Fire brigades, rescue teams and road crews must light an accident or a work site from above within minutes, where a mast takes too long or finds no footing. They need a tethered quadcopter that hovers as a floodlight for a whole shift, sends down a picture of the scene, and is spread and stowed by one person without tools. Dealers sell it from a catalogue as part of a lighting set.

The set's ground station exists. It gives 400 V DC, floating, through two cores with a loop of about 4.5 ohm; data share the cores. It can also power a landing. The tether ends in a plug for a two-pole panel socket with a 17 mm thread, and beside it in a snap hook of 4 mm wire.

The maker has an assembly hall, machining, moulding, sheet-metal and electronics departments, and the usual suppliers of castings, profiles, composites, rubber, springs, finishes, motors and avionics.

| Need | Target or limit |
|---|---|
| Yearly volume | 500 |
| Working height; hanging tether | 50 m; 0.5 kg |
| Pull on the tether's fixing | 60 N |
| Gust load on any one rotor | 22 N upward |
| Supply in lit hover | 1,400 W at most at the aircraft |
| Lamps | 700 W or more, in air up to 35 °C; may dim above |
| Rotor speed in hover, for noise | 6,000 rpm at most |
| Mass without tether | 3.0 kg at most |
| Width and length, rotors turning | 720 mm at most |
| Stowed, propellers on | 450 × 270 × 240 mm at most |
| Use | outdoors, -20 to +50 °C, IP44 |
| Sinking speed if the tether parts | 8 m/s at most |
| Factory cost | €2,500 at most |

# The design

**1. Rotor speed sets the mass.** A 12 × 5.5 inch rotor should lift 7.8 N at 6,000 rpm, so four lift 31.2 N, or 3.18 kg. With 0.5 kg of tether the aircraft may weigh 2.68 kg, less than the brief allows. I aim at 2.64 kg: 3.14 kg × 9.81 / 4 = 7.7 N a rotor. A 10 inch rotor at that speed gives (10/12)⁴ = 48 % of the lift. Two 14 inch rotors side by side take 711 mm plus a gap, and break the 720 mm limit. With 12 inch rotors 340 mm apart, the swept width is 340 + 309 = 649 mm, with 31 mm between tips.

**2. The lamps are the rotor booms.** Lamps under the body would need their own heat sinks outside the downwash, and four arms besides. Instead two finned beams, 382 mm long, each carry two lamp boards below and a motor at each end, so the rotors blow on the fins. One arm holds each beam in the middle: an H, with two hinges. The beams are milled from 6061, each with 60 fins 1 mm thick and 22.9 mm high at a pitch of 4 mm. In a fin gap near the arm, 22 N × 147 mm = 3.2 N m on a section of 3,050 mm⁴ gives about 8 MPa.

**3. The arms fold down.** Folded up, the legs would stick out to 2 × (68 + 94.5) = 325 mm, over the 270 mm limit. Folded down, the hubs set the width: 238 mm. The legs then cross the middle, ahead of the body and behind it. All four stand 6.7 mm to the left of their motors, so the two sides' legs lie 13.4 mm apart and an 11.5 mm foot passes an 8 mm leg with 3.6 mm to spare.

**4. A hinge with an empty axis.** Eleven leads enter each arm. A through pin would push them off the fold axis, and folding would pull on them. Two 5 mm stainless stubs and their threads leave more than 22 mm free between the bracket's knuckles, and the leads fold at a radius of 8 mm or more.
- Thrust presses the arm's root on a stop above the axis. Two rotors at 22 N give 44 N × 0.102 m = 4.5 N m, or about 390 N at the stop's middle, 11.5 mm up. Each stub takes half. The hollow one, with 11.3 mm², sees about 17 MPa in shear and, at a lever of 1.5 mm, about 30 MPa in bending.
- Three disc springs under each stub's head give about 1.1 N m of friction against the arm's 0.7 N m of weight, so the arm stays where it is left. Folding needs no motor or brake.
- A sprung lever hooks the spread arm to the bracket. A thumb turns it 10°. It never carries thrust.

**5. Metal carries, plastic covers.** Two 2 mm plates of 5052, held 21.5 mm apart by the aluminium hinge brackets, pass the arms' moment across as 4.5 / 0.0215 = 210 N in each. The tether's eye hangs on the lower plate, midway between the rotors, so that a straight pull does not tilt the aircraft. At 60 N the eye sees about 4 MPa and the plate, as a 100 mm span with 48 mm of width running through, 47 MPa. The skins carry only small units, such as the camera and the receiver, and handling loads. The arms are PA6-GF30, each closed by a screwed and bonded cover, because a gust on one rotor twists the arm with 22 N × 0.17 m = 3.7 N m. Brass limiters and inserts take the screw load where the nylon meets the warm beam.

**6. Direct drive.** Each rotor needs 0.11 N m in hover and 0.24 N m at 9,000 rpm. An outrunner with a 35 mm stator, rated at 0.3 N m, with a 0.5 N m peak, gives that without a reducer. At 220 rpm/V and 46.5 V it would run free at 10,200 rpm. Full speed lifts 70 N, 2.3 times the flying weight. Two 694 bearings carry each 4 mm shaft. The blades pivot against light friction and are pulled straight by spinning.

**7. 400 V up to the body, 48 V inside.** Sending 1,400 W up the tether at 48 V would take 29 A, and 29 × 4.5 = 130 V would be lost. Two isolated 8:1 converters of 35 A work in parallel. Lit hover takes 28 A, so either one carries it; the most is 42 A. They are clamped between a finned tail sink and an inner cooler with a 40 mm fan. At full load they lose 44 W, and at about 1.6 W/K sink and cooler run 28 K above the air.

**8. Coming down without the tether.** A landing battery on board adds mass and cannot help when a motor stops. A 0.65 m² parachute with its own trigger and energy store sinks at 7 m/s with 3.1 kg. Its spring still pushes with 60 N at the end of its stroke; the lid's snaps should let go at 12 to 16 N.

**9. Rain.** The body's air openings have meshes with 0.3 mm holes. Silicone seals with one hole for each lead close the beams, and raised rims surround the deck's hatch and the parachute's opening.

**10. What is bought.** Stators, magnets, bearings, converters, modem, speed and flight controllers, receiver, camera, flow sensor, fan, parachute, connectors, carbon leg tubes, and small items such as screws, pads and meshes. The modem puts video and control on the supply cores. Each beam has its own electronic breaker and fuse, so a short in one leaves the other lit.

**Making, for 500 a year**
- Shells in PC-ABS, arms and blades in PA6-GF30, lamp covers in PC: injection moulded. The cost limit rules out printing them one by one. Most open in a plain two-plate mould, so walls have draft and vents run along the pull; the hull, lid and arms need slides.
- Beams, tail sink and hubs: milled and anodised. Casting the beams would need a large tool and could hardly fill 1 mm fins.
- Inner cooler: an extrusion, sawn and drilled. Hinge brackets: an extrusion, then milled.
- Frame plates: laser-cut, with two bent tabs each.
- Motor bases, bells, shafts and hinge stubs: turned.
- Seals and feet: compression moulded.

**Assembly**
1. Build motors and beams; thread the leads through their seals; fit boards, arm, motors, lamp cover and legs.
2. Fit brackets, power board and tether eye to the lower plate.
3. Add the converter unit, speed controller and modem.
4. Hang the arms and plug their leads while the frame is open.
5. Close it with the upper plate, parachute and flight controller.
6. Fit hull, belly and the deck with its canopy, then latches, lid and propellers.

For service, a motor comes off once the lamp cover and its leg socket are removed. Its leads part at 2 mm bullets and the lamp boards stay in place.

**Check against the brief**
- Volume: not shown. The processes suit 500 a year, but the hours to mill 1,000 beams are to be worked out.
- Plug and hook: met, with a 17 mm socket and a 6.5 mm eye.
- Spreading and stowing by one person without tools: to be tested.
- Whole shift, with a picture: camera and modem are there, and the motors hover at 0.11 N m and are rated at 0.3 N m; a shift's run is to be tested.
- Height and tether weight: the lift is there by calculation; to be tested at 50 m.
- 60 N on the fixing: met by calculation for a straight pull, with 47 MPa in the plate; even three times that at the screw's hole stays under the yield of about 190 MPa. A slanting pull also bends the eye's shank and the plate; to be tested.
- 22 N on a rotor: beam and stubs are low at 8 and 30 MPa, against yields of about 275 and 240 MPa. The arm's root, cut by the latch's well, is to be load-tested.
- Supply: lamps 782 W, drives up to 525 W, the rest about 45 W: 1,350 W. To be tested.
- Lamps: not shown yet, to be proved on a beam. A beam is held to 85 °C. With fins 19.5 mm high it would shed about 3.7 W/K, which leaves about 650 W at 35 °C, 50 W too few; 700 W takes about 4.0 W/K. Such fins are some two thirds of its surface. At 22.9 mm each has 421 mm² a side instead of 312, a third more, for 35 g on both beams: 3.7 × (1 + 2/3 × 1/3) = 4.5 W/K. That gives the full 782 W up to 35 °C and about 550 W at 50 °C, without the motors' heat. At 700 W and 35 °C, 0.5 W/K × 50 K = 25 W a beam is left for that; it must be worked out, and more would take larger fins.
- Rotor speed: likely just missed. 7.7 N a rotor takes about 5,960 rpm, but the downwash also pushes on the beams, by roughly 36 Pa × 0.0048 m² × 1.2 = 0.2 N a rotor, which makes about 6,040 rpm. The blades need a little more pitch or chord; then to be tested.
- Mass: 2.64 kg aimed at, against 3.0 kg; to be weighed.
- Rotors turning: met, 649 mm.
- Stowed: met, 382 × 238 × 215 mm in 450 × 270 × 240 mm.
- IP44: missed as drawn. A 1 mm wire passes the belly's 2 mm drains, the corners of the hinge grommets' slots, the 1.1 mm gaps between deck and latch hooks, and the motors' 1.8 mm vents; all need smaller openings.
- Temperature and rain: to be tested. At 50 °C and full load I expect about 103 °C inside the converters, against a cut-out at 125 °C.
- Sinking speed: 7 m/s by the unit's rating; to be tested.
- Cost: not costed; parts and hours are to be priced before release. Moulded shells, plain two-plate moulds, the extruded cooler and direct drive serve it.

Weak spots that stay open: the right arm must be folded first and spread last, or the legs meet; the arms need a mark for this, not in the model yet. A parted tether always ends in a parachute descent; the buyer must be asked if that will do above people.

design.py (build123d, millimetres) builds the pieces and their assembly, and ends with product, the parts list, where each made piece names the folder of its shop programs. Its other words: bodies: what moves as one, the first standing still; joins: how the copies of a body hold; joints: a tree, each at 0 in the pose drawn; stops: copies that meet at the end of a range; springs: their two ends; cables: drawn only; order: each copy with the way it comes from, and how far; show: about six seconds of the product at work; limbs: a latch, tab or flap that bends as part of its piece; yearly: how many are made in a year; spec: the ratings, loads, sizes and flows of such a product; drives: what moves each axis; tools: tool points with their payload; balances: it walks, flies, swims or balances. Part 1 of 4:

FILE: design.py
"""Tethered lighting quadcopter: H frame, two folding arms, two finned lamp beams, four folding propellers."""

import math
from functools import cache

from build123d import *


# ---- Layout: x toward the nose, y along the arms, z up from the soles
MOTOR_AT = 170
HINGE_Y, HINGE_Z, FOLD = 68, 94.5, 90
LAMP_Z = 88.5
ARM_REACH, ARM_DROP = MOTOR_AT - HINGE_Y, LAMP_Z - HINGE_Z
HUB_ANGLE = 45
SIDES = (1, -1)
DRAFT = 1

# ---- Holes for the screws
CLEAR = {2: 2.4, 2.2: 2.6, 2.5: 2.9, 3: 3.4}
PILOT = {2.2: 1.76}
BOSS_D = 4.6
TAP_DEPTH = {2: 6.2, 2.5: 6.5, 3: 7}

# ---- Fuselage shells, all drawn about the aircraft's origin. An outline is half a polygon, tail to nose: (x, y, corner radius)
WALL, REBATE = 1.8, 1.3
BUMPER_Z, BELLY_Z, PAN_Z, HULL_Z, SEAM_Z, CREASE_Z, DECK_Z, LID_Z = 42.5, 54, 58, 72.7, 107.5, 117.3, 125, 150
TAIL_X, BELLY_X, JAW_Z = -73.5, 56.5, 88
SEAM = ((-90, 40.5, 11), (-56, 46.5, 60), (-23, 59.7, 8), (23, 59.7, 8), (58, 45, 120), (90, 33.2, 120), (121.5, 22.5, 13), (125, 0, 50))
DECK_WAIST_Z = 119.8
DECK_WAIST = ((-88.7, 39.4, 10), (-56, 43.4, 120), (-23, 45.8, 100), (23, 45.6, 50), (58, 40.3, 130), (90, 31.4, 130), (119.4, 21.5, 12.5), (122.8, 0, 45))
DECK_TOP = ((-87.4, 38.3, 9.5), (-56, 38.8, 600), (-23, 38.9, 1500), (23, 38.5, 200), (58, 35.8, 150), (90, 28.8, 150), (115.8, 20.3, 12), (119.2, 0, 40))
DECK_HATCH = ((-81.4, 29.5, 7), (-17, 29.5, 2), (-14, 25, 2), (45, 24, 20), (98, 13, 5))
COAMING_T, COAMING_H, MESH_T = 1.2, 2.5, 0.25  # coamings and meshes keep rain and wires out
DECK_VENTS = [(-52.5 + 3 * k, 41.2, 45.6 + 0.4 * k) for k in range(7)]
VENT_RECESS, VENT_DEPTH = ((-54.6, 40.6, 2), (-32.6, 40.6, 2), (-32.6, 48.9, 2.5), (-54.6, 45.9, 2)), 0.6
HULL = (
    (HULL_Z, ((-90, 41.9, 11), (-56, 42.2, 900), (-23, 42.4, 600), (23, 42.3, 600), (58, 41.8, 5), (90, 26.2, 20), (106.1, 24.5, 4), (106.4, 0, 300))),
    (75.5, ((-90, 41.6, 11), (-56, 42.8, 900), (-23, 44, 200), (23, 44, 200), (58, 42.1, 5), (90, 26.3, 20), (106.2, 24.55, 4), (106.5, 0, 300))),
    (83.5, ((-90, 40, 11), (-56, 45.8, 60), (-23, 58.8, 8), (23, 58.8, 8), (58, 44, 30), (90, 26.8, 20), (106.5, 24.7, 4), (106.8, 0, 300))),
    (91, ((-90, 40.2, 11), (-56, 46.05, 60), (-23, 59.2, 8), (23, 59.2, 8), (58, 44.45, 120), (90, 31.3, 120), (112, 23.9, 9), (113.8, 0, 60))),
    (99, ((-90, 40.3, 11), (-56, 46.25, 60), (-23, 59.45, 8), (23, 59.45, 8), (58, 44.7, 120), (90, 32.4, 120), (115.5, 23.2, 11), (118.2, 0, 55))),
    (104, ((-90, 40.4, 11), (-56, 46.4, 60), (-23, 59.6, 8), (23, 59.6, 8), (58, 44.9, 120), (90, 33, 120), (120.5, 22.6, 13), (123.9, 0, 50))),
    (SEAM_Z, SEAM),
)
GILLS, GILL_W, GILL_Z = (-41.6, -37.3, -33, 33, 37.3, 41.6, 45.9, 50.2), 2.4, (76.5, 95.4)
GRILLE_SLOTS, GRILLE_PITCH, GRILLE_W, GRILLE_Z = 11, 3.8, 2.2, (74, 82.4)
BELLY = ((-90, 41.8, 2), (BELLY_X - 0.4, 41.7, 7))
BUMPERS, BUMPER_Y = (-56, 36.5), 32.5
CHIN_X, CHIN_HALF, CHIN_Z, CHIN_TOP = (60, 105.8), 23, 60, 79
CHIN_POSTS = [(x, s * 22.2) for x in (65, 98) for s in SIDES]
NOSE_SCREWS = [(74, s * 31) for s in SIDES]

# Canopy sections: z, tail x, half widths at x = -76, -21, 0, 45 and 64, then radii about the puck at NOSE_ANGLES
PUCK_X, PUCK_D, PUCK_Z, PUCK_TOP = 78.4, 46, 155.2, 169
NOSE_ANGLES = (90, 60, 35, 17, 0)
CANOPY = (
    (DECK_Z, -86.2, 37.4, 37.8, 37.7, 36.5, 33.7, 30.4, 30.6, 37.2, 39.8, 39.6),
    (131, -86.3, 37.5, 38.4, 38.3, 37.1, 34.3, 30.9, 30.6, 34.2, 34.8, 34.2),
    (137.4, -85.8, 37.1, 37.8, 37.4, 35.4, 32.2, 28.9, 28, 28.7, 29, 29.1),
    (143, -85.4, 36.6, 37.1, 35.6, 32.8, 29.2, 26.9, 26.3, 26.4, 26.5, 26.5),
    (147.5, -85, 36.1, 36.4, 32.6, 29.4, 26.3, 25.7, 25.4, 25.4, 25.4, 25.4),
    (151, -84.7, 35.6, 35.7, 27.4, 24.4, 23.2, 25, 24.9, 24.9, 24.9, 24.9),
    (153, -84.4, 35, 34.9, 20.5, 18, 20.6, 24.7, 24.7, 24.7, 24.7, 24.7),
)
BAY_X, LID_TOP, TAIL_R = -21.2, 157.5, 9
COWL_X, COWL_Z, LOUVRES, LOUVRE_PITCH = 91.3, 137.4, 6, 4.8
CANOPY_SCREWS = [(x, s * y) for x, y in ((-53, 33.4), (-7, 30), (50, 28)) for s in SIDES]
COWL_SCREWS = [(106, s * 17) for s in SIDES]
LID_CATCHES, CATCH_Y, CATCH_Z, CATCH_LAND = (-68, -36), 33, 141, (-1.7, -1.2)
CROWN, DOME_X, DOME_D, DOME_TOP = CANOPY[-1][0], 21, 11, 159.4
PORT_X, FLAP_T, FLAP_TAB, FLAP_FOLD_X, FLAP_STUD_X = 35, 0.8, 1.4, 41, 46
FLAP_Z, DOME_RING = CROWN - FLAP_T, (13.6, 0.6)
CROWN_SEAT, PORT_SCREW = CROWN - 7.5, 8.5
GNSS_SCREWS = [(PUCK_X + 16.5 * math.cos(math.radians(a)), 16.5 * math.sin(math.radians(a))) for a in (0, 90, 180, 270)]

# ---- Tail heat sink and the frame inside
SINK_ROOT, SINK_Z, SINK_HALF = -89, (51.5, 107.2), 42.2
SINK_FINS, SINK_PITCH, SINK_FIN, SINK_BOW, SINK_TIP_R = 16, 4.2, 1.2, 4.7, 3
SINK_TIPS = ((102.7, -94.5), (68, -103.8), (SINK_Z[0], -103.8))
SINK_NOTCHES, SINK_NOTCH_W = ((86, -96.3), (67.6, -101)), 3
SINK_STEPS = ((-85, 38.6, 3), (-79, SINK_HALF, 2))
SINK_CAP_Z, SINK_CAP_R, STEP_CUTTER = 105.4, 11, 6  # the steps end under a cap that follows the deck; they run out in their cutters' rounds
SINK_SCREWS = [(s * 36.5, z) for z in (76.5, 101.8) for s in SIDES]
COOLER_SCREWS = [(s * 35.3, 71.6) for s in SIDES]
COOLER_SCREW_WAY, COOLER_SCREW_BORE, COOLER_SCREW_SEAT, SINK_BORE = 7, 4.2, -84.2, 5
# Two converters in the 6123 package lie on pads between the tail sink and a cooler, through which a fan blows the hull's air down and out of the belly
CONVERTER, CONVERTER_Z, PIN_ROW, PIN_OUT, PAD_T = (61, 22.8, 7.2), (67.4, 92.8), 30.9, 4.2, 0.8
POWER_LEGS, SIGNAL_LEGS, LEG_PITCH = 1.5, 1, 2.75  # the package's pins
SINK_POCKET, SINK_POCKET_R, SINK_POCKET_Z, SINK_DEPTH = (66.4, 49.4), 3.5, sum(CONVERTER_Z) / 2, CONVERTER[2] + 2 * PAD_T
COOLER_Z, COOLER_HALF, COOLER_BASE, COOLER_X, DUCT_HALF = (56.5, SINK_Z[1]), 38.8, 3, -57, 21
COOLER_FINS, COOLER_PITCH, COOLER_FIN, COOLER_RIB, COOLER_WING = 8, 3.15, 1, 4.6, 2
FAN_SIZE, FAN_T, FAN_Z, FAN_HOLES = 40, 20, 87, 32
# Each row of pins is soldered into a narrow board, in a bay under the cooler's wing: 400 V on the right, 48 V on the left
BAY_Y, WING_X, LINER_T = (15.7, SINK_POCKET[0] / 2), -66.2, 0.25
STRIP_X, STRIP_Y, STRIP_Z = TAIL_X + 0.4, (BAY_Y[0] + 0.5, BAY_Y[1] - 0.4), (57, 103.2)
INLET, INLET_HOLE, OUTLET, OUTLET_HOLE = (-26.4, 63.3), 6, (26.4, 93.15), 10
SHEET, CHASSIS_Z, TIE_Z = 2, 86.5, 110
FLANGE_X, FLANGE_Y, CHASSIS_FLANGE_Z, TIE_FLANGE_Z = WING_X + COOLER_WING, (DUCT_HALF + 0.6, 40.1), 72.6, 97.8
BRACKET_Y, BRACKET_M3, BRACKET_M25 = 50, 17, 28.6
STACK = 30.5
ESC_HOLES = [(a * STACK / 2, b * STACK / 2) for a in SIDES for b in SIDES]
PILOT_X = 8
MODEM_X, MODEM_SIZE, MODEM_PLUG = 44, (19, 44, 19), (8, 11, 7)  # a plug's diameter, length and height over the chassis
MODEM_HOLES = [(MODEM_X, s * 12) for s in SIDES]
CHUTE_X, CHUTE_SIZE, CHUTE_HOLES = -52.5, (55, 57, 43), [(x, s * 24.5) for x in (-54, -34) for s in SIDES]
POWER_X, POWER_HALF = (-54, 30.5), 36
SHORT_POST, LONG_POST = 6, 25  # clinched standoffs
POWER_HOLES = [(x, s * y) for x, y in ((-48, 32), (25, 30)) for s in SIDES]
BUS_PLUG, FEED_PLUG, LAMP_PLUGS, PILOT_PLUG, FAN_PLUG = (-22, 27.6), (26, 0), [(0, s * 32) for s in SIDES], (-19, -31.5), (-32.5, 12.5)
PAN_SCREWS = [(x, s * 33) for x in (-35, 14) for s in SIDES]
SOCKET_X, SOCKET_D, SOCKET_FLAT, ANCHOR_D, ANCHOR_SHANK, ANCHOR_Z = 40, 17, 7.1, 12, 8, 39
AIR_WAY_X, CAMERA_WAY_X = 83, 64.6
LENSES = ((92, 15), (72, 9))  # x and window of the camera and the flow sensor

# ---- Arm, about its hinge axis, y outward. Sections: y, half width, rim z, knee z, ledge half width, ledge z, crown half width, crown z
ROOT_HALF, ROOT_TOP, ROOT_END, EYE_R, CHEEK = 26, 23, 6.4, 7.7, 4.2
ARM_WALL, ARM_TOP, ARM_RIM = 2, 15, -5
ARM = (
    (4, 25.2, -7.2, 17.4, 22, 20.6, 13.2, 22.5),
    (12, 24.2, -7.2, 14.6, 20.8, 18.2, 12.4, 20.6),
    (21, 20.6, -6.8, 11.9, 17.2, 15.8, 11.3, 18.5),
    (31, 16.7, -5.9, 10, 13.4, 14.3, 10, 16.5),
    (42, 14.4, -5.2, 9, 11, 13.6, 8.8, 15.2),
    (53, 14, ARM_RIM, 8.8, 10.5, 13.5, 8.4, ARM_TOP),
    (64, 14, ARM_RIM, 8.8, 10.5, 13.4, 8.3, ARM_TOP),
    (75, 14.2, ARM_RIM, 8.9, 10.8, 13.1, 8.2, ARM_TOP),
    (86, 17.4, ARM_RIM, 10, 14.8, 12.6, 8.2, ARM_TOP),
    (97, 18.3, ARM_RIM, 10.6, 16.8, 12.6, 8.2, ARM_TOP),
)
ARM_BOSSES = [(s * x, y, top) for x, y, top in ((17.3, 14, 18.4), (10.8, 47, ARM_TOP), (10.8, 76, ARM_TOP)) for s in SIDES]
TONGUE_HALF, TONGUE_Y = 18.5, (95.5, 109.5, 117)
PIN_D, PIN_SEAT, KNUCKLE_X, KNUCKLE_R = 5, 3, (12, 21.6), 6
DISC, DISC_STACK, DISC_SEAT = (5.2, 10, 0.5), 1.75, (10.2, 1.6)  # three disc springs in series lie under each stub's head, in a recess of the cheek
STOP_Z, LIP_Y, LIP_Z = 15.5, (-15.6, -12.5), 17.7
TOE_Y, TOE_Z, HEEL_X, HEEL_Y = (-8.5, ARM_RIM), -11.4, 11, (8.4, 11)  # folded, the arm's heels meet the bracket's toes
LATCH_Y, LATCH_Z, LATCH_HALF, LATCH_SWING, SPRING_Y, WELL_Z = -4, 16.5, 9.6, 10, 13.5, 9.6
BUTTON_Y, PLATE_HALF, PLATE_Y, PLATE_T = 19.3, 19.2, (-21, 6.2), 2.5
PLATE_SCREWS = [(s * 13, 0.2) for s in SIDES]

# ---- Beam, about the middle of its lamp face, y outward
BEAM_HALF, BEAM_H, BEAM_FLANGE = 18, 20, 1.8
FINS, FIN_FIRST, FIN_PITCH, FIN_T, FIN_HALF, FIN_KNEE, FIN_H, FIN_SLOPE = 30, 24.5, 4, 1, 16, 17.4, 22.9, 30
FIN_END = FIN_FIRST + (FINS - 1) * FIN_PITCH + FIN_T / 2
SPINE_HALF, SPINE_H = 9, 13
PAD_X, PAD_H, PAD_KNEE = 21, 15, 12
NECK_HALF, NECK_H, NECK_R, RIB_HALF, RIB_H = 14.7, 16, 3, 6, 19
SEAT_D, SEAT_UNDER, RAMP = 42, 9, (-8, 10)
CHANNEL_HALF, CHANNEL_H, CHANNEL_END, CHANNEL_R = 4.5, 11.5, 160, 4.2
WIRE_HOLE, WIRE_BAY = (-13.5, 6.5), ((-11, 11), (-7, CHANNEL_HALF))
TUNNEL, TUNNEL_Z, TUNNEL_R, SEAL_SEAT, SEAL_T = (17.2, 6.8), 7.8, 3.2, (18, 8), 4  # the leads' way in from the arm, and its seal's seat
TONGUE_SCREWS, SPIGOTS, SPIGOT_D, SPIGOT_Z = [(s * 15, 11) for s in SIDES], [(s * 14.3, -11) for s in SIDES], 7, 7
INDICATOR_WAY, JOINT_ROOM = 5, (6.5, 1.2)  # for the indicator's lead and its solder joints
WEB, WEB_SLOT = 3, 4  # a web ties each spigot to the arm's bulkhead
WINDOW, WINDOW_R, WINDOW_Z, WINDOW_DEPTH, WINDOW_SCREW = (27.4, 7.4), 2, 6.2, 4.4, 10.2
COVER_END, COVER_R, COVER_DEPTH, COVER_WALL, COVER_SIDE = 168, 12, 8.5, 1.5, 2.5
LAMP_SCREW_X, LAMP_SCREW_Y, COVER_END_SCREW = (30.5, 74.5, 118.5), 13.2, 162.4
LAMP_SCREWS = [(a * x, b * LAMP_SCREW_Y) for x in LAMP_SCREW_X for a in SIDES for b in SIDES]
LAMP_X, LAMP_HALF, LAMP_LEADS, LAMP_T, FILM_T, BOARD_T = (1, 146), 15, (4, 8.6), 0.8, 0.2, 1.6
LAMP_HOLES, LAMP_THREAD = [(x, s * y) for x, y in ((4, 9.4), (142.5, 11)) for s in SIDES], 5  # each board's own screws
BULLET_X, BULLET_Z, BULLET_PITCH, BULLET = 138, 3.6, 2.9, (2.8, 8, 4)  # the motors' plugs lie in the channel's open end: the sleeves' diameter, and the socket's and the plug's length
SPIGOT_WASHER = 0.5  # it keeps the rain that gets into a spigot's seat out of the lamp
MOTOR_BOLTS = [(r * math.cos(math.radians(a)), r * math.sin(math.radians(a))) for r, a in ((12.5, 45), (9.5, 135), (12.5, 225), (9.5, 315))]

# ---- Legs: all four stand to the left of their motors, so that they pass each other when folded
LEG_OUT, LEG_LEFT, LEG_D, LEG_TOP = 7.5, 6.7, 8, 86
SOCKET_SCREWS, SOCKET_Z = ((16.4, 8), (16.4, -8), (3.2, -12.4)), (62.5, 68, 90, 94.5)
FOOT_D, FOOT_H, SOLE = 11.5, 14, 3

# ---- Motor, from its seat up, and propeller
SEAT_Z = LAMP_Z + BEAM_H
BEARING, BEARING_Z, TUBE_D = (4, 11, 4), (0.5, 13.5), 14  # 694ZZ
SHAFT_D, STATOR_D, STACK_Z, END_TURN_Z, POLES = BEARING[0], 35, (6.2, 16.2), 4.6, 14
BELL_Z, BELL_BORE, BELL_SHOULDER, BELL_ROOF, BELL_BOSS = (3.8, 25), 40.4, 39.9, 19.3, 22
HUB_Z, HUB_SCREW, PIVOT_R, EAR_R, FORK, HUB_H = SEAT_Z + BELL_Z[1], 8, 15, 5.8, (2.2, 7.7), 9.7
ROOT_T, ROOT_R, SHOULDER_D, ROOT_LAND = 5.1, 5.5, 4, (8, 1, 5.5, 4.2)  # the oval land: its x, y and half axes
WASHER_D, WASHER_T, WASHER_POCKET = 8, 0.5, 0.3
# A 12 x 5.5 inch rotor: 7.8 N and 0.11 N m at 6000 rpm in hover, 17.5 N and 0.24 N m at 9000 rpm
# Blade sections from the pivot out, for an anticlockwise rotor: x, leading edge y and z, trailing edge y and z, thickness
BLADE = (
    (3, 4, 0, -4, 0, 4.1),
    (8, 7.2, 1, -8.8, -2.3, 3.3),
    (13, 8.6, 1.6, -14.8, -6.5, 2.8),
    (20, 8.4, 1.7, -18.2, -8.6, 2.5),
    (30, 8, 1.6, -18.4, -8.3, 2.3),
    (45, 7.3, 1.4, -16.6, -6.9, 2.1),
    (65, 6.3, 1.2, -14.2, -4.5, 1.9),
    (85, 5.1, 0.9, -12.2, -3, 1.7),
    (105, 3.8, 0.6, -10.4, -2.1, 1.5),
    (123, 2.5, 0.4, -9, -1.5, 1.3),
)
BLADE_TIP = (139, -6.6, 1.2, -10.9, 0.6, 1.1)
BLADE_SWING = (-81, 95)

# ---- Shapes that many pieces use

def tan(degrees):
    return math.tan(math.radians(degrees))


def rounded(points, z=0):
    """A closed wire through corners (x, y, radius) at height z."""
    spots, arcs, ends = [Vector(x, y, z) for x, y, _ in points], [], []
    for k, (here, (_, _, r)) in enumerate(zip(spots, points)):
        back, on = (spots[k - 1] - here).normalized(), (spots[(k + 1) % len(spots)] - here).normalized()
        half = math.acos(back.dot(on)) / 2
        a, b = here + back * (r / math.tan(half)), here + on * (r / math.tan(half))
        ends.append((a, b))
        arcs.append([Edge.make_three_point_arc(a, here + (back + on).normalized() * (r / math.sin(half) - r), b)] if r else [])
    return Wire([e for k, arc in enumerate(arcs) for e in (*arc, Edge.make_line(ends[k][1], ends[(k + 1) % len(ends)][0]))])


def whole(half):
    """Half an outline and its mirror image across x, anticlockwise."""
    return [(x, -y, r) for x, y, r in half] + [c for c in half[::-1] if c[1]]


def plan(half, z, inset=0):
    """The outline at height z, with every edge moved in by inset."""
    corners, moved = whole(half), []
    spots = [Vector(x, y) for x, y, _ in corners]
    for k, here in enumerate(spots):
        a, b = (here - spots[k - 1]).normalized(), (spots[(k + 1) % len(spots)] - here).normalized()
        spot, r = here + Vector(-a.Y - b.Y, a.X + b.X) * (inset / (1 + a.dot(b))), corners[k][2]
        moved.append((spot.X, spot.Y, r and max(r - math.copysign(1, a.cross(b).Z) * inset, 0.4)))
    return rounded(moved, z)


def walls(half, z0, z1, inset=0, draft=0):
    """A prism on an outline; it narrows from z0 toward z1."""
    return Solid.make_loft([plan(half, z0, inset), plan(half, z1, inset + abs(z1 - z0) * tan(draft))], True)


def slab(xs, ys, zs, r=0, draft=0):
    """A block with upright corners rounded; it narrows from the first z toward the second."""
    (x0, x1), (y0, y1) = sorted(xs), sorted(ys)
    return walls(((x0, (y1 - y0) / 2, r), (x1, (y1 - y0) / 2, r)), *zs, draft=draft).translate((0, (y0 + y1) / 2, 0))


def rod(d, zs, at=(0, 0), draft=0):
    """A round boss or hole; it narrows from the first z toward the second."""
    height, base = abs(zs[1] - zs[0]), Plane((*at, zs[0]), (1, 0, 0), (0, 0, zs[1] - zs[0]))
    return Solid.make_cone(d / 2, d / 2 - height * tan(draft), height, base) if draft else Solid.make_cylinder(d / 2, height, base)


def pilot(screw, zs, at):
    """A cored hole for a thread-forming screw, from its mouth inward."""
    return rod(PILOT[screw], zs, at, 0.55)


def bar(d, start, end):
    way = Vector(end) - Vector(start)
    return Solid.make_cylinder(d / 2, way.length, Plane(start, z_dir=way))


def across(profile, xs):
    """A prism along x on corners (y, z) or (y, z, radius)."""
    face = Face(rounded([(*c, 0)[:3] for c in profile]))
    return Solid.extrude(Plane.YZ.offset(xs[0]) * face, (xs[1] - xs[0], 0, 0))


def along(profile, ys):
    """A prism along y on corners (x, z) or (x, z, radius)."""
    face = Face(rounded([(*c, 0)[:3] for c in profile]))
    return Solid.extrude(Plane.XZ.offset(-ys[0]) * face, (0, ys[1] - ys[0], 0))


def oblong(size, z, r, grown=0):
    """The corners (x, z, radius) of a rounded rectangle about the height z."""
    return [(a * (size[0] / 2 + grown), z + b * (size[1] / 2 + grown), r + grown) for a, b in ((-1, -1), (1, -1), (1, 1), (-1, 1))]


def turned(profile):
    """A body of revolution about z on corners (radius, z) or (radius, z, corner radius)."""
    return Solid.revolve(Plane.XZ * Face(rounded([(*c, 0)[:3] for c in profile])), 360, Axis.Z)


def groove(d, zs):
    """What a grooving tool takes, down to diameter d."""
    return turned(((d / 2, zs[0]), (d, zs[0]), (d, zs[1]), (d / 2, zs[1])))


def hexagon(key, zs):
    """A socket for a key; it runs from the first z to the second."""
    return Solid.extrude(Face(rounded([(key / math.sqrt(3) * math.cos(a), key / math.sqrt(3) * math.sin(a), 0) for a in (k * math.pi / 3 for k in range(6))], zs[0])), (0, 0, zs[1] - zs[0]))


def even(rows, count):
    """Rows at even steps of their first size, on curves through the given ones that never overshoot."""
    rates = [[(v - u) / (b[0] - a[0]) for u, v in zip(a, b)] for a, b in zip(rows, rows[1:])]
    slopes = [rates[0], *([2 * p * q / (p + q) if p * q > 0 else 0 for p, q in zip(a, b)] for a, b in zip(rates, rates[1:])), rates[-1]]
    for i in range(count):
        x = rows[0][0] + (rows[-1][0] - rows[0][0]) * i / (count - 1)
        k = sum(row[0] <= x for row in rows[1:-1])
        h = rows[k + 1][0] - rows[k][0]
        t = (x - rows[k][0]) / h
        yield [(1 + 2 * t) * (1 - t) ** 2 * a + t * (1 - t) ** 2 * h * p + t * t * (3 - 2 * t) * b + t * t * (t - 1) * h * q for a, b, p, q in zip(rows[k], rows[k + 1], slopes[k], slopes[k + 1])]


def both(shapes, plane=Plane.XZ):
    return [*shapes, *(s.mirror(plane) for s in shapes)]


def cut(shapes):
    add(shapes, mode=Mode.SUBTRACT)


def clip(shape):
    add(shape, mode=Mode.INTERSECT)


# ---- Fuselage

def canopy_section(row, wall, drop):
    z, tail, *sizes = row
    z, tail, r, (corner, box, hump, shoulder, neck, *radii) = z - drop, tail + wall, TAIL_R - wall, [v - wall for v in sizes]
    step = [(BAY_X + 4, box - 0.05 * (box - hump)), (BAY_X + 9, (box + hump) / 2), (BAY_X + 14, hump + 0.05 * (box - hump))]
    flank = [(BAY_X, box), *step, (0, hump), (10, 0.9 * hump + 0.1 * shoulder), (27, 0.6 * hump + 0.4 * shoulder), (45, shoulder), (64, neck)]
    nose = [(PUCK_X + v * math.cos(math.radians(a)), v * math.sin(math.radians(a))) for v, a in zip(radii, NOSE_ANGLES)]
    half = flank + nose
    points = [Vector(x, -y, z) for x, y in half] + [Vector(x, y, z) for x, y in half[-2::-1]]
    marks = (0, 4, 9, 14, 21, 31, 48, 66, 85, 100, 115, 128, 138, 147)
    front = Edge.make_spline(points, parameters=[*marks, *(2 * marks[-1] - m for m in marks[-2::-1])])
    a, b, c = Vector(tail + r, corner, z), Vector(tail + r - r / math.sqrt(2), corner - r + r / math.sqrt(2), z), Vector(tail, corner - r, z)
    other = lambda p: Vector(p.X, -p.Y, p.Z)
    return Wire([front, Edge.make_line(points[-1], a), Edge.make_three_point_arc(a, b, c), Edge.make_line(c, other(c)),
                 Edge.make_three_point_arc(other(c), other(b), other(a)), Edge.make_line(other(a), points[0])])


@cache
def canopy_body(wall=0):
    """The skin from the deck up to the crown, or with wall the room under it."""
    if wall:
        rows = [canopy_section(row, wall * f, wall * d) for row, f, d in zip(CANOPY, (0.75, 1.15, 1, 1, 0.95, 0.8, 0.75), (0.5, 0, 0.1, 0.2, 0.5, 0.8, 1))]
    else:
        rows = [canopy_section(row, 0, 0) for row in CANOPY]
    return Solid.make_loft(rows[:3], True).fuse(Solid.make_loft(rows[2:]))


def collar(wall=0):
    """The bulge ahead of the lid."""
    rows = ((151, -11.5, 33.8), (154.2, -14.8, 33.4), (156.2, -17, 31.6), (157.2, -19, 28.5))
    return Solid.make_loft([plan(((-40, y, 3), (x, y, 6)), z - wall, wall * 0.8) for z, x, y in rows])


def pedestal(wall=0):
    top = PUCK_D / 2 + 1.2 - wall
    return rod(2 * top + 0.4, (150 - wall, PUCK_Z - wall), (PUCK_X, 0), 2)


def cowl_zone(gap=0):
    return along(((COWL_X - 0.4 - gap, DECK_Z - 2), (130, DECK_Z - 2), (130, COWL_Z + gap), (COWL_X - gap, COWL_Z + gap)), (-50, 50))


def bay_zone():
    return along(((-100, LID_Z), (BAY_X, LID_Z), (BAY_X + 0.3, 165), (-100, 165)), (-50, 50))


def tail_recess():
    return slab((-95, -85.3), (-18.5, 18.5), (126.8, LID_Z + 1), draft=-0.7)


LID = ((-84.8, 35.7, TAIL_R), (BAY_X - 0.2, 35.9, 2.5))
LID_WALL, LID_PLAY, LEDGE_Z, TAB_W = 1.5, 0.3, LID_Z - 1.5, 8


def bay_opening():
    return walls(LID, LID_Z + COAMING_H + 0.2, LEDGE_Z - 0.5, LID_WALL + LID_PLAY + COAMING_T, DRAFT)


def tab_ways():
    return both([slab((x - TAB_W / 2 - 0.3, x + TAB_W / 2 + 0.3), (CATCH_Y - 2, CATCH_Y + 1.15), (LEDGE_Z - 0.5, LID_Z + COAMING_H + 0.2), draft=-0.6) for x in LID_CATCHES])


def bay_rim():
    """A ledge round the bay, with a coaming that locates the lid, which fits one way only; in front it is a gutter that drains to the flanks."""
    with BuildPart() as rim:
        add(walls(LID, LID_Z, LEDGE_Z, 0.8, DRAFT))
        add(slab((BAY_X - 3, BAY_X + 1.4), (-35, 35), (LID_Z, LEDGE_Z), draft=DRAFT))
        wall = along(((BAY_X, LID_Z), (BAY_X + 1.4, LID_Z), (BAY_X + 1.6, LID_TOP), (BAY_X + 0.15, LID_TOP)), (-35, 35))
        add([wall & collar(WALL / 2), wall & slab((BAY_X - 1, BAY_X + 3), (-40, 40), (LID_Z, CROWN - 1.2))])
        add(walls(LID, LID_Z, LID_Z + COAMING_H, LID_WALL + LID_PLAY, 4))
    return rim.part


def nail_notch():
    return slab((BAY_X - 3, BAY_X + 2), (-4, 4), (LID_TOP - 1.2, LID_TOP + 1), 1.5, -20)


def flap_outline(grown=0):
    with BuildSketch(Plane((PORT_X, 0, FLAP_Z))) as outline:
        for x, length, width, r in ((0, 6.4, 12, 2.4), (-3.8, 5.6, 6, 1), (7.5, 12, 4.6, 1)):
            with Locations((x, 0)):
                RectangleRounded(length + 2 * grown, width + 2 * grown, r + grown)
    return outline.sketch


def flap_recess():
    return Solid.extrude(flap_outline(0.15).face(), (0, 0, FLAP_T + 1))


CROWN_SCREWS = [(x, s * y) for x, y in ((DOME_X, WINDOW_SCREW), (PORT_X, PORT_SCREW)) for s in SIDES]


def make_canopy():
    with BuildPart() as room:
        add([canopy_body(WALL), collar(WALL), pedestal(WALL)])
        cut(slab((-95, -83.6), (-20.3, 20.3), (LID_Z + 2, DECK_Z - 2), draft=0.7))
        cut([rod(BOSS_D - 0.4, (DECK_Z - 2, CROWN), at, -0.6) for at in CANOPY_SCREWS])
        x, y = CANOPY_SCREWS[0]
        cut(both([slab((x - 1.5, x + 1.5), (y, 40), (DECK_Z - 2, CROWN), draft=-0.6)]))
        cut(both([slab((x - 1, x + 1), (CATCH_Y, 40), (CATCH_Z, CROWN), draft=-0.6) for x in LID_CATCHES]))
        cut([rod(BOSS_D, (CROWN_SEAT, CROWN), at, -DRAFT) for at in CROWN_SCREWS])
    with BuildPart() as canopy:
        add([canopy_body(), collar(), pedestal()])
        cut(room.part)
        cut([bay_zone(), cowl_zone(0.05), tail_recess()])
        add([bay_rim(), rod(DOME_RING[0], (CROWN - 0.2, CROWN + DOME_RING[1]), (DOME_X, 0), 25)])
        cut([bay_opening(), flap_recess(), nail_notch()])
        cut(tab_ways())
        add(rod(PUCK_D - 3.3, (PUCK_Z - 0.5, PUCK_Z + 2.5), (PUCK_X, 0)))  # spigot of the antenna cap
        cut(rod(PUCK_D - 5.9, (PUCK_Z, PUCK_Z + 3), (PUCK_X, 0)))
        add([rod(BOSS_D, (PUCK_Z - 0.5, PUCK_Z + 3), at) for at in GNSS_SCREWS])
        cut([pilot(2.2, (PUCK_Z + 3, PUCK_Z - 3), at) for at in GNSS_SCREWS])
        cut(rod(12, (PUCK_Z - 3, PUCK_Z + 1), (PUCK_X, 0)))  # way for the receiver's plug
        cut([pilot(2.2, (DECK_Z, 142), at) for at in CANOPY_SCREWS])
        cut([pilot(2.2, (CROWN_SEAT, CROWN - 1.2), at) for at in CROWN_SCREWS])
        cut(rod(DOME_D + 0.2, (CROWN - 3, CROWN + 1), (DOME_X, 0)))
        cut(slab((PORT_X - 1.9, PORT_X + 1.9), (-4.7, 4.7), (CROWN - 3, CROWN + 1), 1.5))  # takes a USB-C socket
        cut(rod(2.4, (CROWN - 3, CROWN + 1), (FLAP_STUD_X, 0)))
    return canopy.part


SLAT = ((112, 126), (116.8, 126), (116.6, 130, 2), (112.4, 132.4, 2), (110.6, 135.4), (107, 135.4))


def make_nose_cowl():
    with BuildPart() as room:
        add(canopy_body(WALL))
        cut([rod(BOSS_D, (DECK_Z - 2, COWL_Z + 1), at, -DRAFT) for at in COWL_SCREWS])
    with BuildPart() as cowl:
        add(canopy_body())
        clip(cowl_zone(-0.05))
        slat = along(SLAT, (-3, 3)) & slab((100, 130), (-1.65, 1.65), (DECK_Z, COWL_Z), draft=0.6)
        add([slat.translate((-y * y / 75, y, 0)) for y in ((k - LOUVRES / 2) * LOUVRE_PITCH for k in range(1, LOUVRES))])
        cut(room.part)
        cut([pilot(2.2, (DECK_Z, DECK_Z + 5.6), at) for at in COWL_SCREWS])
        with GridLocations(0, LOUVRE_PITCH, 1, LOUVRES):
            cut(slab((109.4, 115.8), (-0.68, 0.68), (DECK_Z - 1, COWL_Z + 1), draft=-0.6))
    return cowl.part


def make_antenna_cap():
    r, h = PUCK_D / 2, PUCK_TOP - PUCK_Z
    with BuildPart() as cap:
        add(turned(((r, 0), (r - 0.25, h, 1.5), (0, h), (0, h - 1.5), (r - 1.75, h - 1.5, 0.6), (r - 1.55, 0))))
    return cap.part


def lid_body(wall=0):
    (x0, y0, r0), (x1, y1, r1) = LID
    rows = ((LID_Z - bool(wall), 0), (153, 0.35), (155.3, 1.2), (156.8, 3), (LID_TOP, 6))
    return Solid.make_loft([plan(((x0 + k, y0 - k, r0 - 0.6 * k), (x1 - 0.15 * k, y1 - k, r1 + 0.3 * k)), z - wall * min(k / 3, 1), wall) for z, k in rows])


def make_parachute_lid():
    low, high = CATCH_LAND
    barb = ((-1.25, low - 1.7), (-0.4, low - 1.7), (0.5, low), (0.5, high), (-0.2, high + 1.5))
    tab = ((CATCH_Y - 1.4, 156.2), *((CATCH_Y + y, CATCH_Z + z) for y, z in barb), (CATCH_Y - 0.2, LID_Z), (CATCH_Y + 1.8, LID_Z), (CATCH_Y + 0.9, 155))
    with BuildPart() as lid:
        add(lid_body())
        cut(lid_body(LID_WALL))
        add(both([across(tab, (x - 5, x + 5)) & slab((x - TAB_W / 2, x + TAB_W / 2), (0, 50), (LID_TOP, CATCH_Z - 4), draft=DRAFT) for x in LID_CATCHES]))  # snaps with 25 degree ramps: at a friction of 0.3 to 0.5 they let go at 12 to 16 N
    return lid.part


def make_beacon_dome():
    r, h = DOME_D / 2, DOME_TOP - CROWN + WALL
    with BuildPart() as dome:
        add(turned(((r + 1.5, -1.2), (r + 1.5, 0), (r, 0), (r - 0.08, h, r - 0.3), (0, h), (0, h - 1.2), (r - 1.28, h - 1.2, r - 1.5), (r - 1.15, -1.2))))
    return dome.part


def make_port_flap():
    skin = WALL - FLAP_T
    with BuildPart() as flap:
        extrude(flap_outline(), amount=FLAP_T)
        add(along(((PORT_X - 6.3, CROWN - 0.3), (PORT_X - 2.6, CROWN - 0.3), (PORT_X - 6.2, CROWN + FLAP_TAB, 0.3)), (-2.4, 2.4)))
        add(slab((PORT_X - 1.35, PORT_X + 1.35), (-4.25, 4.25), (FLAP_Z, FLAP_Z - 1.2), 1.3))  # plugs the USB-C socket
        add(turned(((0, 0), (1.3, 0), (1.3, -skin), (1.6, -skin), (0.8, -skin - 1.6), (0, -skin - 1.6))).translate((FLAP_STUD_X, 0, FLAP_Z)))
    return flap.part


@cache
def deck_body(wall=0):
    rows = [plan(SEAM, SEAM_Z - bool(wall), wall), plan(SEAM, CREASE_Z - 0.85 * wall, 0.3 + wall),
            plan(DECK_WAIST, DECK_WAIST_Z - 0.85 * wall, 0.9 * wall), plan(DECK_TOP, DECK_Z - wall, 0.7 * wall)]
    return Solid.make_loft(rows[:2], True).fuse(Solid.make_loft(rows[1:]))


DECK_SCREWS = [(a * BRACKET_M25, b * BRACKET_Y) for a in SIDES for b in SIDES]
DECK_SEAT = 117.2


def deck_recesses():
    seats = [rod(5.3, (DECK_SEAT, DECK_Z), at, -2) for at in DECK_SCREWS]
    vents = Solid.extrude(Face(rounded(VENT_RECESS, CREASE_Z)), (0, 0, DECK_Z - CREASE_Z)).cut(deck_body().translate((0, 0, -VENT_DEPTH)))
    return seats + both([slab((-20.4, 20.4), (45.6, 70), (CREASE_Z - 0.2, DECK_Z), 2, -25), *vents.solids()])


def deck_hatch(wall=0):
    return walls(DECK_HATCH, DECK_Z - 2.5, DECK_Z + COAMING_H + 0.2 * (not wall), -wall - 0.1, DRAFT)


def deck_notches():
    """Ways for the hinge brackets and the latch levers."""
    return both([slab((-22.2, 22.2), (55, 66), (SEAM_Z - 2, HINGE_Z + STOP_Z + 0.4), draft=3), slab((-10.9, 10.9), (46.5, 66), (SEAM_Z - 2, DECK_Z), draft=3)])


def tail_baffles():
    """They keep the spray out where the deck overhangs the corners of the sink."""
    x, y, zs = SINK_STEPS[1][0] + 0.4, SINK_BANK - 1.2, (SEAM_Z, DECK_Z - 1)
    return both([slab(xs, ys, zs, draft=-0.6) & deck_body(0.5) for xs, ys in (((x, x + 1), (y, 50)), ((-95, x + 1), (y, y + 1)))])


def make_deck():
    with BuildPart() as room:
        add(deck_body(WALL))
        cut(both([slab((-22.2, 22.2), (43.8, 70), (CREASE_Z - 2, DECK_Z), 2, -25)]))
        cut([rod(7, (TIE_Z + SHEET, DECK_Z), at, -DRAFT) for at in DECK_SCREWS])
        cut([rod(BOSS_D, (SEAM_Z, DECK_Z), at, -0.6) for at in NOSE_SCREWS])
    with BuildPart() as deck:
        add(deck_body())
        cut(room.part)
        cut(walls(SEAM, SEAM_Z - 1, SEAM_Z + REBATE + 0.2, 0.85))
        add([rod(BOSS_D, (SEAM_Z, SEAM_Z + 2), at, -0.6) for at in NOSE_SCREWS] + tail_baffles())
        cut(deck_recesses())
        cut(deck_notches())
        add(walls(DECK_HATCH, DECK_Z - 0.5, DECK_Z + COAMING_H, -COAMING_T - 0.1, DRAFT))
        cut(deck_hatch())
        cut(both([slab((x - 0.9, x + 0.9), (y0, y1), (CREASE_Z - 3, DECK_Z + 1), 0.6) for x, y0, y1 in DECK_VENTS]))
        cut([rod(CLEAR[2.5], (TIE_Z, DECK_Z), at) for at in DECK_SCREWS])
        cut([rod(CLEAR[2.2], (DECK_Z - 2.5, DECK_Z + 1), at) for at in CANOPY_SCREWS + COWL_SCREWS])
        cut([pilot(2.2, (SEAM_Z, DECK_Z - 4), at) for at in NOSE_SCREWS])
    return deck.part


@cache
def hull_body(wall=0):
    lifts = (-0.6, 0.6, 0.6, 0.4, 0.3, 0.4, 0.1)
    rows = [plan(half, z + wall * lift, wall) for (z, half), lift in zip(HULL, lifts)]
    return Solid.make_loft(rows + [plan(SEAM, SEAM_Z + 3, wall)] * bool(wall), True)


def jaw_zone(wall=0):
    """What is open under the nose, round the chin housing."""
    with BuildPart() as zone:
        add(along(((25, 60), (103.4 + wall, 60), (103.1 + wall, CHIN_TOP + wall), (92.2 + wall, CHIN_TOP + wall), (92 + wall, JAW_Z + wall), (25, JAW_Z + wall)), (-70, 70)))
        cut(walls(((0, 66, 0), (30, 66, 0), (BELLY_X + 0.3, 40, 8)), JAW_Z + 5, 55, wall, DRAFT))
    return zone.part


HULL_SCREWS = [(a * BRACKET_M3, b * BRACKET_Y) for a in SIDES for b in SIDES]


def hull_recesses():
    return [rod(6.1, (CHASSIS_Z - 2, HULL_Z), at, -DRAFT) for at in HULL_SCREWS] + [rod(4.7, (SEAM_Z - 1.8, JAW_Z - 1), at, -0.7) for at in NOSE_SCREWS]


def chin_seats():
    return [rod(4.5, (CHIN_TOP + WALL, JAW_Z + WALL + 0.5), at, -0.6) for at in CHIN_POSTS]


def air_way():
    return rod(26, (JAW_Z - 1, JAW_Z + 3), (AIR_WAY_X, 0), -DRAFT)


def hull_notches():
    return both([slab((-KNUCKLE_X[1] - 0.3, KNUCKLE_X[1] + 0.3), (52, 66), (CHASSIS_Z + SHEET - 0.3, SEAM_Z + 3), draft=-1.5)])


def make_hull(gill=GILL_W):
    floor = JAW_Z + WALL
    with BuildPart() as room:
        add(hull_body(WALL))
        cut(jaw_zone(WALL))
        cut([rod(8.8, (CHASSIS_Z, HULL_Z + 2), at, -DRAFT) for at in HULL_SCREWS])
        cut([rod(7.2, (SEAM_Z, JAW_Z), at, -0.7) for at in NOSE_SCREWS])
    with BuildPart() as hull:
        add(hull_body())
        add(walls(SEAM, SEAM_Z - 0.5, SEAM_Z + REBATE, 1.05))
        cut(jaw_zone())
        add([rod(6.8, (CHIN_TOP, JAW_Z + 1), at, -DRAFT) for at in CHIN_POSTS[:2]])
        cut(room.part)
        cut([open_tail(), *hull_recesses(), *hull_notches()])
        holes = [air_way(), slab((CAMERA_WAY_X - 2, CAMERA_WAY_X + 2), (-7, 7), (JAW_Z - 1, floor + 1), 1.5)]  # air and camera leads
        holes += [rod(CLEAR[3], (HULL_Z, CHASSIS_Z + 1), at) for at in HULL_SCREWS]
        holes += [rod(CLEAR[2.2], (JAW_Z, SEAM_Z + 1), at) for at in NOSE_SCREWS]
        holes += [rod(CLEAR[2.2], (CHIN_TOP - 1, floor + 1), at) for at in CHIN_POSTS]
        cut(holes + chin_seats() + gills(gill) + grille())
    return hull.part


def slot(middle, width, zs):
    return [(middle + a * width / 2, zs[k], 0.8) for a, k in ((-1, 0), (1, 0), (1, 1), (-1, 1))]


def gills(width):
    return both([along(slot(x, width, GILL_Z), (39, 62)) for x in GILLS])


def grille():
    """Its slots are open below the jaw's floor, where the mesh lies, and blind above."""
    places = [(k - (GRILLE_SLOTS - 1) / 2) * GRILLE_PITCH for k in range(GRILLE_SLOTS)]
    return [across(slot(y, GRILLE_W, zs), (x, 110)) for y in places for x, zs in ((101, (GRILLE_Z[0], CHIN_TOP - 1)), (105.7, GRILLE_Z))]


# Meshes behind the vents

def lining(room, zone):
    """A skin on the walls of a room, inside zone."""
    with BuildPart() as mesh:
        add(zone)
        clip(room(WALL))
        cut(room(WALL + MESH_T))
    return mesh.part


def hull_room(wall):
    return hull_body(wall).cut(jaw_zone(wall))


def make_gill_mesh(bank, side):
    xs = [x for x in GILLS if x * bank > 0]
    return lining(hull_room, slab((xs[0] - GILL_W, xs[-1] + GILL_W), (side * 36, side * 62), (GILL_Z[0] - 1.5, GILL_Z[1] + 1.5)))


def make_vent_mesh(side):
    return lining(deck_body, slab((VENT_RECESS[0][0] - 1, VENT_RECESS[1][0]), (side * 39.5, side * 50), (CREASE_Z - 4, DECK_Z)))


def make_louvre_mesh():
    return lining(canopy_body, slab((107.6, 125), (-14, 14), (DECK_Z + 0.1, COWL_Z - 1)))


def make_grille_mesh():
    with BuildPart() as mesh:
        add(slab((100, 110), (-21, 21), (HULL_Z + 0.1, CHIN_TOP - 0.1)))
        clip(jaw_zone())
        cut(jaw_zone().translate((-MESH_T, 0, 0)))
    return mesh.part


def make_outlet_mesh():
    with BuildPart() as mesh:
        add(slab((TAIL_X + 1, COOLER_X), (-DUCT_HALF - 1, DUCT_HALF + 1), (0, MESH_T), 1))
    return mesh.part


def open_tail():
    return along(((-100, 30), (TAIL_X + 0.1, 30), (TAIL_X + 0.1, 120), (-100, 120)), (-60, 60))


def make_belly_frame():
    with BuildPart() as frame:
        add(walls(BELLY, HULL_Z, PAN_Z, 0, DRAFT))
        add(walls(BELLY, HULL_Z - 0.5, HULL_Z + REBATE, 1.75))
        cut(walls(BELLY, HULL_Z + 2, PAN_Z - 1, 2.65, -0.6))
        cut(walls(BELLY, PAN_Z - 1, PAN_Z + REBATE + 0.2, 1.3))
        cut([open_tail(), slab((-100, FLANGE_X + SHEET + 0.5), (-60, 60), (HULL_Z - 0.2, 90), draft=-DRAFT)])
    return frame.part


def pan_body(wall=0):
    rows = ((PAN_Z + 2 * bool(wall), 0.27), (BELLY_Z + 1.5 + 0.7 * wall, 0.4), (BELLY_Z + wall, 1.9 - 0.4 * wall))
    shapes = [Solid.make_loft([plan(BELLY, z, k + wall) for z, k in rows], True)]
    for x in BUMPERS:
        rings = [plan(((x - a, b, r), (x + a, b, r)), z, wall) for z, a, b, r in ((BELLY_Z + 1 + wall, 17, 6.6, 5), (51, 14.5, 5.8, 4.5), (46.5, 13.2, 5.2, 4), (BUMPER_Z + wall, 11.5, 4.4, 3.6))]
        shapes += both([Solid.make_loft(rings).translate((0, BUMPER_Y, 0))])
    return shapes[0].fuse(*shapes[1:])


PAN_POST, PAN_WALL = CHASSIS_Z + SHEET - LONG_POST, 2


def pan_recesses():
    return [rod(6.2, (PAN_POST - 2, BELLY_Z - 1), at, -DRAFT) for at in PAN_SCREWS]


def socket_barrel(zs, play=0):
    return rod(SOCKET_D + 2 * play, zs) & slab((-SOCKET_D, SOCKET_FLAT + play), (-SOCKET_D, SOCKET_D), zs)

def make_belly_pan():
    with BuildPart() as pan:
        add(pan_body())
        add(walls(BELLY, PAN_Z - 0.5, PAN_Z + REBATE, 1.5))
        cut(pan_body(PAN_WALL))
        cut(open_tail())
        add([rod(9, (PAN_POST, BELLY_Z + 0.5), at, -DRAFT) for at in PAN_SCREWS])
        add(slab((COOLER_X + 0.2, COOLER_X + 1.6), (-DUCT_HALF, DUCT_HALF), (BELLY_Z + 1, FAN_Z - FAN_SIZE / 2 - 0.3), draft=0.6))  # shuts the cooler's fins under the fan
        with GridLocations(0, 9.4, 1, 3):
            cut(slab((TAIL_X + COOLER_BASE, COOLER_X - 1.2), (-4.1, 4.1), (BELLY_Z - 1, PAN_Z), 1))  # the fan's outlet
        cut(both([slab((FLANGE_X, COOLER_X - 1.2), (FAN_HOLES / 2, DUCT_HALF - 0.6), (BELLY_Z - 1, PAN_Z), 1)]))
        cut(pan_recesses())
        cut([rod(CLEAR[3], (BELLY_Z, PAN_POST), at) for at in PAN_SCREWS])
        cut(socket_barrel((BELLY_Z - 1, PAN_Z), 0.15).translate((SOCKET_X, 0, 0)))  # cut-out for an SP17 socket
        cut(rod(ANCHOR_D + 0.6, (BELLY_Z - 1, PAN_Z)))
        cut([rod(2, (BUMPER_Z - 1, BELLY_Z), (x, s * BUMPER_Y)) for x in BUMPERS for s in SIDES])  # drains
    return pan.part


CHIN = ((CHIN_X[0], CHIN_HALF, 3), (CHIN_X[1], CHIN_HALF, 4))
LENS_SCREWS = [(x, s * 12.5) for x, _ in LENSES for s in SIDES]
LENS_Z = CHIN_Z + 6.6


def chin_notch():
    """Room for the hull's grille."""
    return slab((102.8, 110), (-30, 30), (HULL_Z - 0.1, JAW_Z), draft=-DRAFT)


def make_chin_housing():
    swoop = ((CHIN_X[0] - 1.5, CHIN_TOP), (CHIN_X[0] - 1.5, 76.5), (65, 69, 14), (96, 64.6), (96, CHIN_TOP))
    with BuildPart() as room:
        add(walls(CHIN, JAW_Z + 1, CHIN_Z + WALL, WALL, DRAFT))
        cut([rod(4.4, (CHIN_TOP, CHIN_Z), at, -0.6) for at in CHIN_POSTS])
    with BuildPart() as chin:
        add(along(swoop, (-30, 30)))
        clip(slab((CHIN_X[0] - 1.2, 97), (-25, 25), (CHIN_TOP, 60), 2, 2))
        add(walls(CHIN, CHIN_TOP, CHIN_Z + 2, 0, DRAFT))
        add(walls(CHIN, CHIN_Z + 2.5, CHIN_Z, 1.3, DRAFT))
        add(slab((CHIN_X[0] + 0.4, 91.6), (-CHIN_HALF + 0.2, CHIN_HALF - 0.2), (CHIN_TOP - 0.5, JAW_Z - 0.1), 2.5, DRAFT))
        add([rod(5, (CHIN_TOP, CHIN_Z + 2), at, 0.6) for at in CHIN_POSTS])
        cut(room.part)
        cut([rod(7.4, (CHIN_TOP, JAW_Z + 1), at, -DRAFT) for at in CHIN_POSTS[:2]])
        cut(chin_notch())
        cut([pilot(2.2, (CHIN_TOP, CHIN_Z + 4), at) for at in CHIN_POSTS])
        add([rod(BOSS_D, (LENS_Z, CHIN_Z + 1), at, -DRAFT) for at in LENS_SCREWS])
        cut([pilot(2.2, (LENS_Z, CHIN_Z + 1), at) for at in LENS_SCREWS])
        cut([rod(d, (CHIN_Z - 1, CHIN_Z + 3), (x, 0)) for x, d in LENSES])
    return chin.part


SINK_GAPS = [(k - SINK_FINS / 2) * SINK_PITCH for k in range(1, SINK_FINS)]
SINK_BANK = ((SINK_FINS - 1) * SINK_PITCH + SINK_FIN) / 2
# Each fin's y, and how far it stands out beyond the outermost
SINK_BOWS = [(u * (SINK_BANK - SINK_FIN / 2), round(SINK_BOW * (1 - u * u), 2)) for u in (2 * k / (SINK_FINS - 1) - 1 for k in range(SINK_FINS))]


def sink_fin(bow):
    """The corners (x, z, radius) of a fin, from the root's top round its tip."""
    (top, x0), *lower = SINK_TIPS
    return [(SINK_ROOT, top, 0), (x0 - bow, top, SINK_TIP_R), *((x - bow, z, 0) for z, x in lower), (SINK_ROOT, SINK_Z[0], 0)]


def sink_step(x, y, edge, r):
    """What is milled off a corner behind x and beyond y, up to the cap; the step's outer edge is rounded to r."""
    end, axis = SINK_CAP_Z - r - 1, edge + 1
    with BuildPart() as step:
        add(across(((y, SINK_Z[0] - 1), (50, SINK_Z[0] - 1), (50, SINK_CAP_Z), (y, SINK_CAP_Z, STEP_CUTTER / 2)), (SINK_ROOT - 1, x)))
        cutter = ((0, -1), (r + 1, -1), (r + 1, 0), (1, 0, r - 0.001), (1, r), (0, r))
        add(Solid.extrude(Face(rounded([(x + b, axis - a, *(rest or [0])) for a, b, *rest in cutter], end)), (0, 0, SINK_Z[0] - 1 - end)))
        add(Plane((x, axis, end), (0, 0, 1), (1, 0, 0)) * turned(cutter))
    return step.part


def make_heat_sink():
    (x1, y1, r1), (x2, y2, r2) = SINK_STEPS
    with BuildPart() as sink:
        add([along(sink_fin(bow), (y - SINK_FIN / 2, y + SINK_FIN / 2)) for y, bow in SINK_BOWS])
        cut([slab((x - bow, x - 20), (y - SINK_FIN, y + SINK_FIN), (z - SINK_NOTCH_W / 2, z + SINK_NOTCH_W / 2)) for y, bow in SINK_BOWS for z, x in SINK_NOTCHES])
        add(slab((SINK_ROOT, TAIL_X), (-y2, y2), (SINK_Z[0], SINK_TIPS[0][0])))
        add(walls(((SINK_ROOT, y2, SINK_CAP_R), (TAIL_X, y2, 0)), SINK_TIPS[0][0], SINK_Z[1]))
        cut(both([sink_step(x1, SINK_BANK, y1, r1), sink_step(x2, y1, y2, r2)]))
        with BuildSketch(Plane.YZ.offset(TAIL_X)), Locations((0, SINK_POCKET_Z)):
            RectangleRounded(*SINK_POCKET, SINK_POCKET_R)  # holds the converters
        extrude(amount=-SINK_DEPTH, mode=Mode.SUBTRACT)
        for places, steps in ((SINK_SCREWS, ((CLEAR[2.5], TAIL_X), (SINK_BORE, x2))), (COOLER_SCREWS, ((CLEAR[2], TAIL_X), (COOLER_SCREW_BORE, COOLER_SCREW_SEAT), (COOLER_SCREW_WAY, x1)))):
            cut([bar(d, (x, y, z), (SINK_ROOT - 25, y, z)) for y, z in places for d, x in steps])
    return sink.part


FAN_SCREWS = [(a * FAN_HOLES / 2, FAN_Z + b * FAN_HOLES / 2) for a in SIDES for b in SIDES]
COOLER_TAPS = ((COOLER_SCREWS, 2, TAIL_X, 7.2), (FAN_SCREWS, 2.5, COOLER_X, -TAP_DEPTH[2.5]))  # places, thread, the x of their face, and their depth along x


def cooler_section():
    """The extrusion: a base with thin fins, and on each side a wing over a board's bay, with a foot on the sink and a rib that takes the fan's screws."""
    rib, (base, foot) = (FAN_HOLES - COOLER_RIB) / 2, BAY_Y
    side = (((TAIL_X, FLANGE_X), (rib, base)), ((WING_X, FLANGE_X), (rib, COOLER_HALF)), ((TAIL_X, FLANGE_X), (foot, COOLER_HALF)),
            ((WING_X, COOLER_X), (rib, rib + COOLER_RIB)), ((WING_X, COOLER_X), (DUCT_HALF - COOLER_FIN, DUCT_HALF)))
    with BuildSketch() as section:
        for xs, ys in side:
            with Locations((xs[0], ys[0])):
                Rectangle(xs[1] - xs[0], ys[1] - ys[0], align=Align.MIN)
        mirror(about=Plane.XZ)
        with Locations((TAIL_X, 0)):
            Rectangle(COOLER_BASE, 2 * base, align=(Align.MIN, Align.CENTER))
            with GridLocations(0, COOLER_PITCH, 1, COOLER_FINS):
                Rectangle(COOLER_X - TAIL_X, COOLER_FIN, align=(Align.MIN, Align.CENTER))
    return section.sketch


def make_cooler():
    with BuildPart() as cooler:
        extrude(cooler_section().translate((0, 0, COOLER_Z[0])), amount=COOLER_Z[1] - COOLER_Z[0])
        cut([bar(d, (TAIL_X, y, z), (FLANGE_X, y, z)) for places, d in ((SINK_SCREWS, CLEAR[2.5]), ([INLET], INLET_HOLE), ([OUTLET], OUTLET_HOLE)) for y, z in places])
        cut([bar(d, (x, y, z), (x + depth, y, z)) for places, d, x, depth in COOLER_TAPS for y, z in places])
    return cooler.part


# The two frame plates: half outlines, windows (x range, y range) and holes (places, diameter)
BEND_X, CLINCH_HOLE, WINDOW_CORNER = FLANGE_X + 2 * SHEET, 4.2, 3
LEAD_WAY, CHASSIS_WAYS, TIE_WAYS = (12, 10), [(-23, -30)], [(-18, -30), (2, -30), (2, 30)]  # grommets line these
PLUG_WAY = (20, 12)  # and these, over the power board's plugs
BUS_WAY = (15, 19)  # the bus plug stands in this one with its latch


def lead_ways(places, sizes=LEAD_WAY):
    return tuple(tuple((middle - size / 2, middle + size / 2) for middle, size in zip(at, sizes)) for at in places)


def plate_tail(notch, r=2):
    """Two tabs, and between them a notch for the cooler that ends at that x."""
    return (notch, FLANGE_Y[0], r), (BEND_X, FLANGE_Y[0], 0), (BEND_X, FLANGE_Y[1], 0), (-55, FLANGE_Y[1], 4), (-33, 46, 4), (-32, 53, 2)


CHASSIS = (*plate_tail(-32.5), (32, 53, 2), (33, 18, 3), (MODEM_X + 10, 18, 4))
CHASSIS_WINDOWS = (*lead_ways(CHASSIS_WAYS), *lead_ways(LAMP_PLUGS, PLUG_WAY), *lead_ways([FEED_PLUG], PLUG_WAY[::-1]), *lead_ways([(BUS_PLUG[0], BUS_PLUG[1] + 2.4)], BUS_WAY))
CHASSIS_HOLES = ((HULL_SCREWS + MODEM_HOLES, CLEAR[3]), (ESC_HOLES + POWER_HOLES + PAN_SCREWS, CLINCH_HOLE), (DECK_SCREWS, CLEAR[2.5]), ([(0, 0)], 4.5))
TIE_TONGUE = ((TAIL_X, DUCT_HALF - 2.4, 2), (BEND_X + 3, DUCT_HALF - 2.4, 1.4))  # it carries the parachute and presses the duct seal
TIE = (*TIE_TONGUE, *plate_tail(BEND_X + 3, 1.4), (-11.5, 53, 1), (-11.5, 45.5, 1), (11.5, 45.5, 1), (11.5, 53, 1), (32, 53, 4))
TIE_WINDOWS = (((-52, -36), (-17, 17)), ((-30, -13), (-17, 17)), ((-2, 18), (-10, 10)), *lead_ways(TIE_WAYS))
PILOT_HOLES = [(x + PILOT_X, y) for x, y in ESC_HOLES]
TIE_HOLES = ((HULL_SCREWS + PILOT_HOLES + CHUTE_HOLES, CLEAR[3]), (DECK_SCREWS, CLEAR[2.5]))


def frame_plate(outline, windows, holes, z, flange_z, nuts):
    with BuildPart() as plate:
        with BuildSketch(Plane.XY.offset(z)):
            add(Face(plan(outline, 0)))
            for xs, ys in windows:
                with Locations((sum(xs) / 2, sum(ys) / 2)):
                    RectangleRounded(xs[1] - xs[0], ys[1] - ys[0], WINDOW_CORNER, mode=Mode.SUBTRACT)
            for places, d in holes:
                with Locations(*places):
                    Circle(d / 2, mode=Mode.SUBTRACT)
        extrude(amount=SHEET)
        add(both([along(((BEND_X + 0.5, z), (BEND_X + 0.5, z + SHEET), (FLANGE_X, z + SHEET, 2 * SHEET), (FLANGE_X, flange_z), (FLANGE_X + SHEET, flange_z), (FLANGE_X + SHEET, z, SHEET)), FLANGE_Y)]))
        cut([bar(CLINCH_HOLE, (FLANGE_X - 1, y, h), (BEND_X, y, h)) for y, h in nuts])
    return plate.part


def make_chassis():
    return frame_plate(CHASSIS, CHASSIS_WINDOWS, CHASSIS_HOLES, CHASSIS_Z, CHASSIS_FLANGE_Z, SINK_SCREWS[:2])


def make_tie_plate():
    return frame_plate(TIE, TIE_WINDOWS, TIE_HOLES, TIE_Z, TIE_FLANGE_Z, SINK_SCREWS[2:])


ANCHOR_L, ANCHOR_THREAD = CHASSIS_Z - ANCHOR_Z, 12
EYE_Z, EYE_D, EYE_T, EYE_H, EYE_SINK = 6, 6.5, 3, 13, 8.1  # a flat eye for a snap hook of 4 mm wire
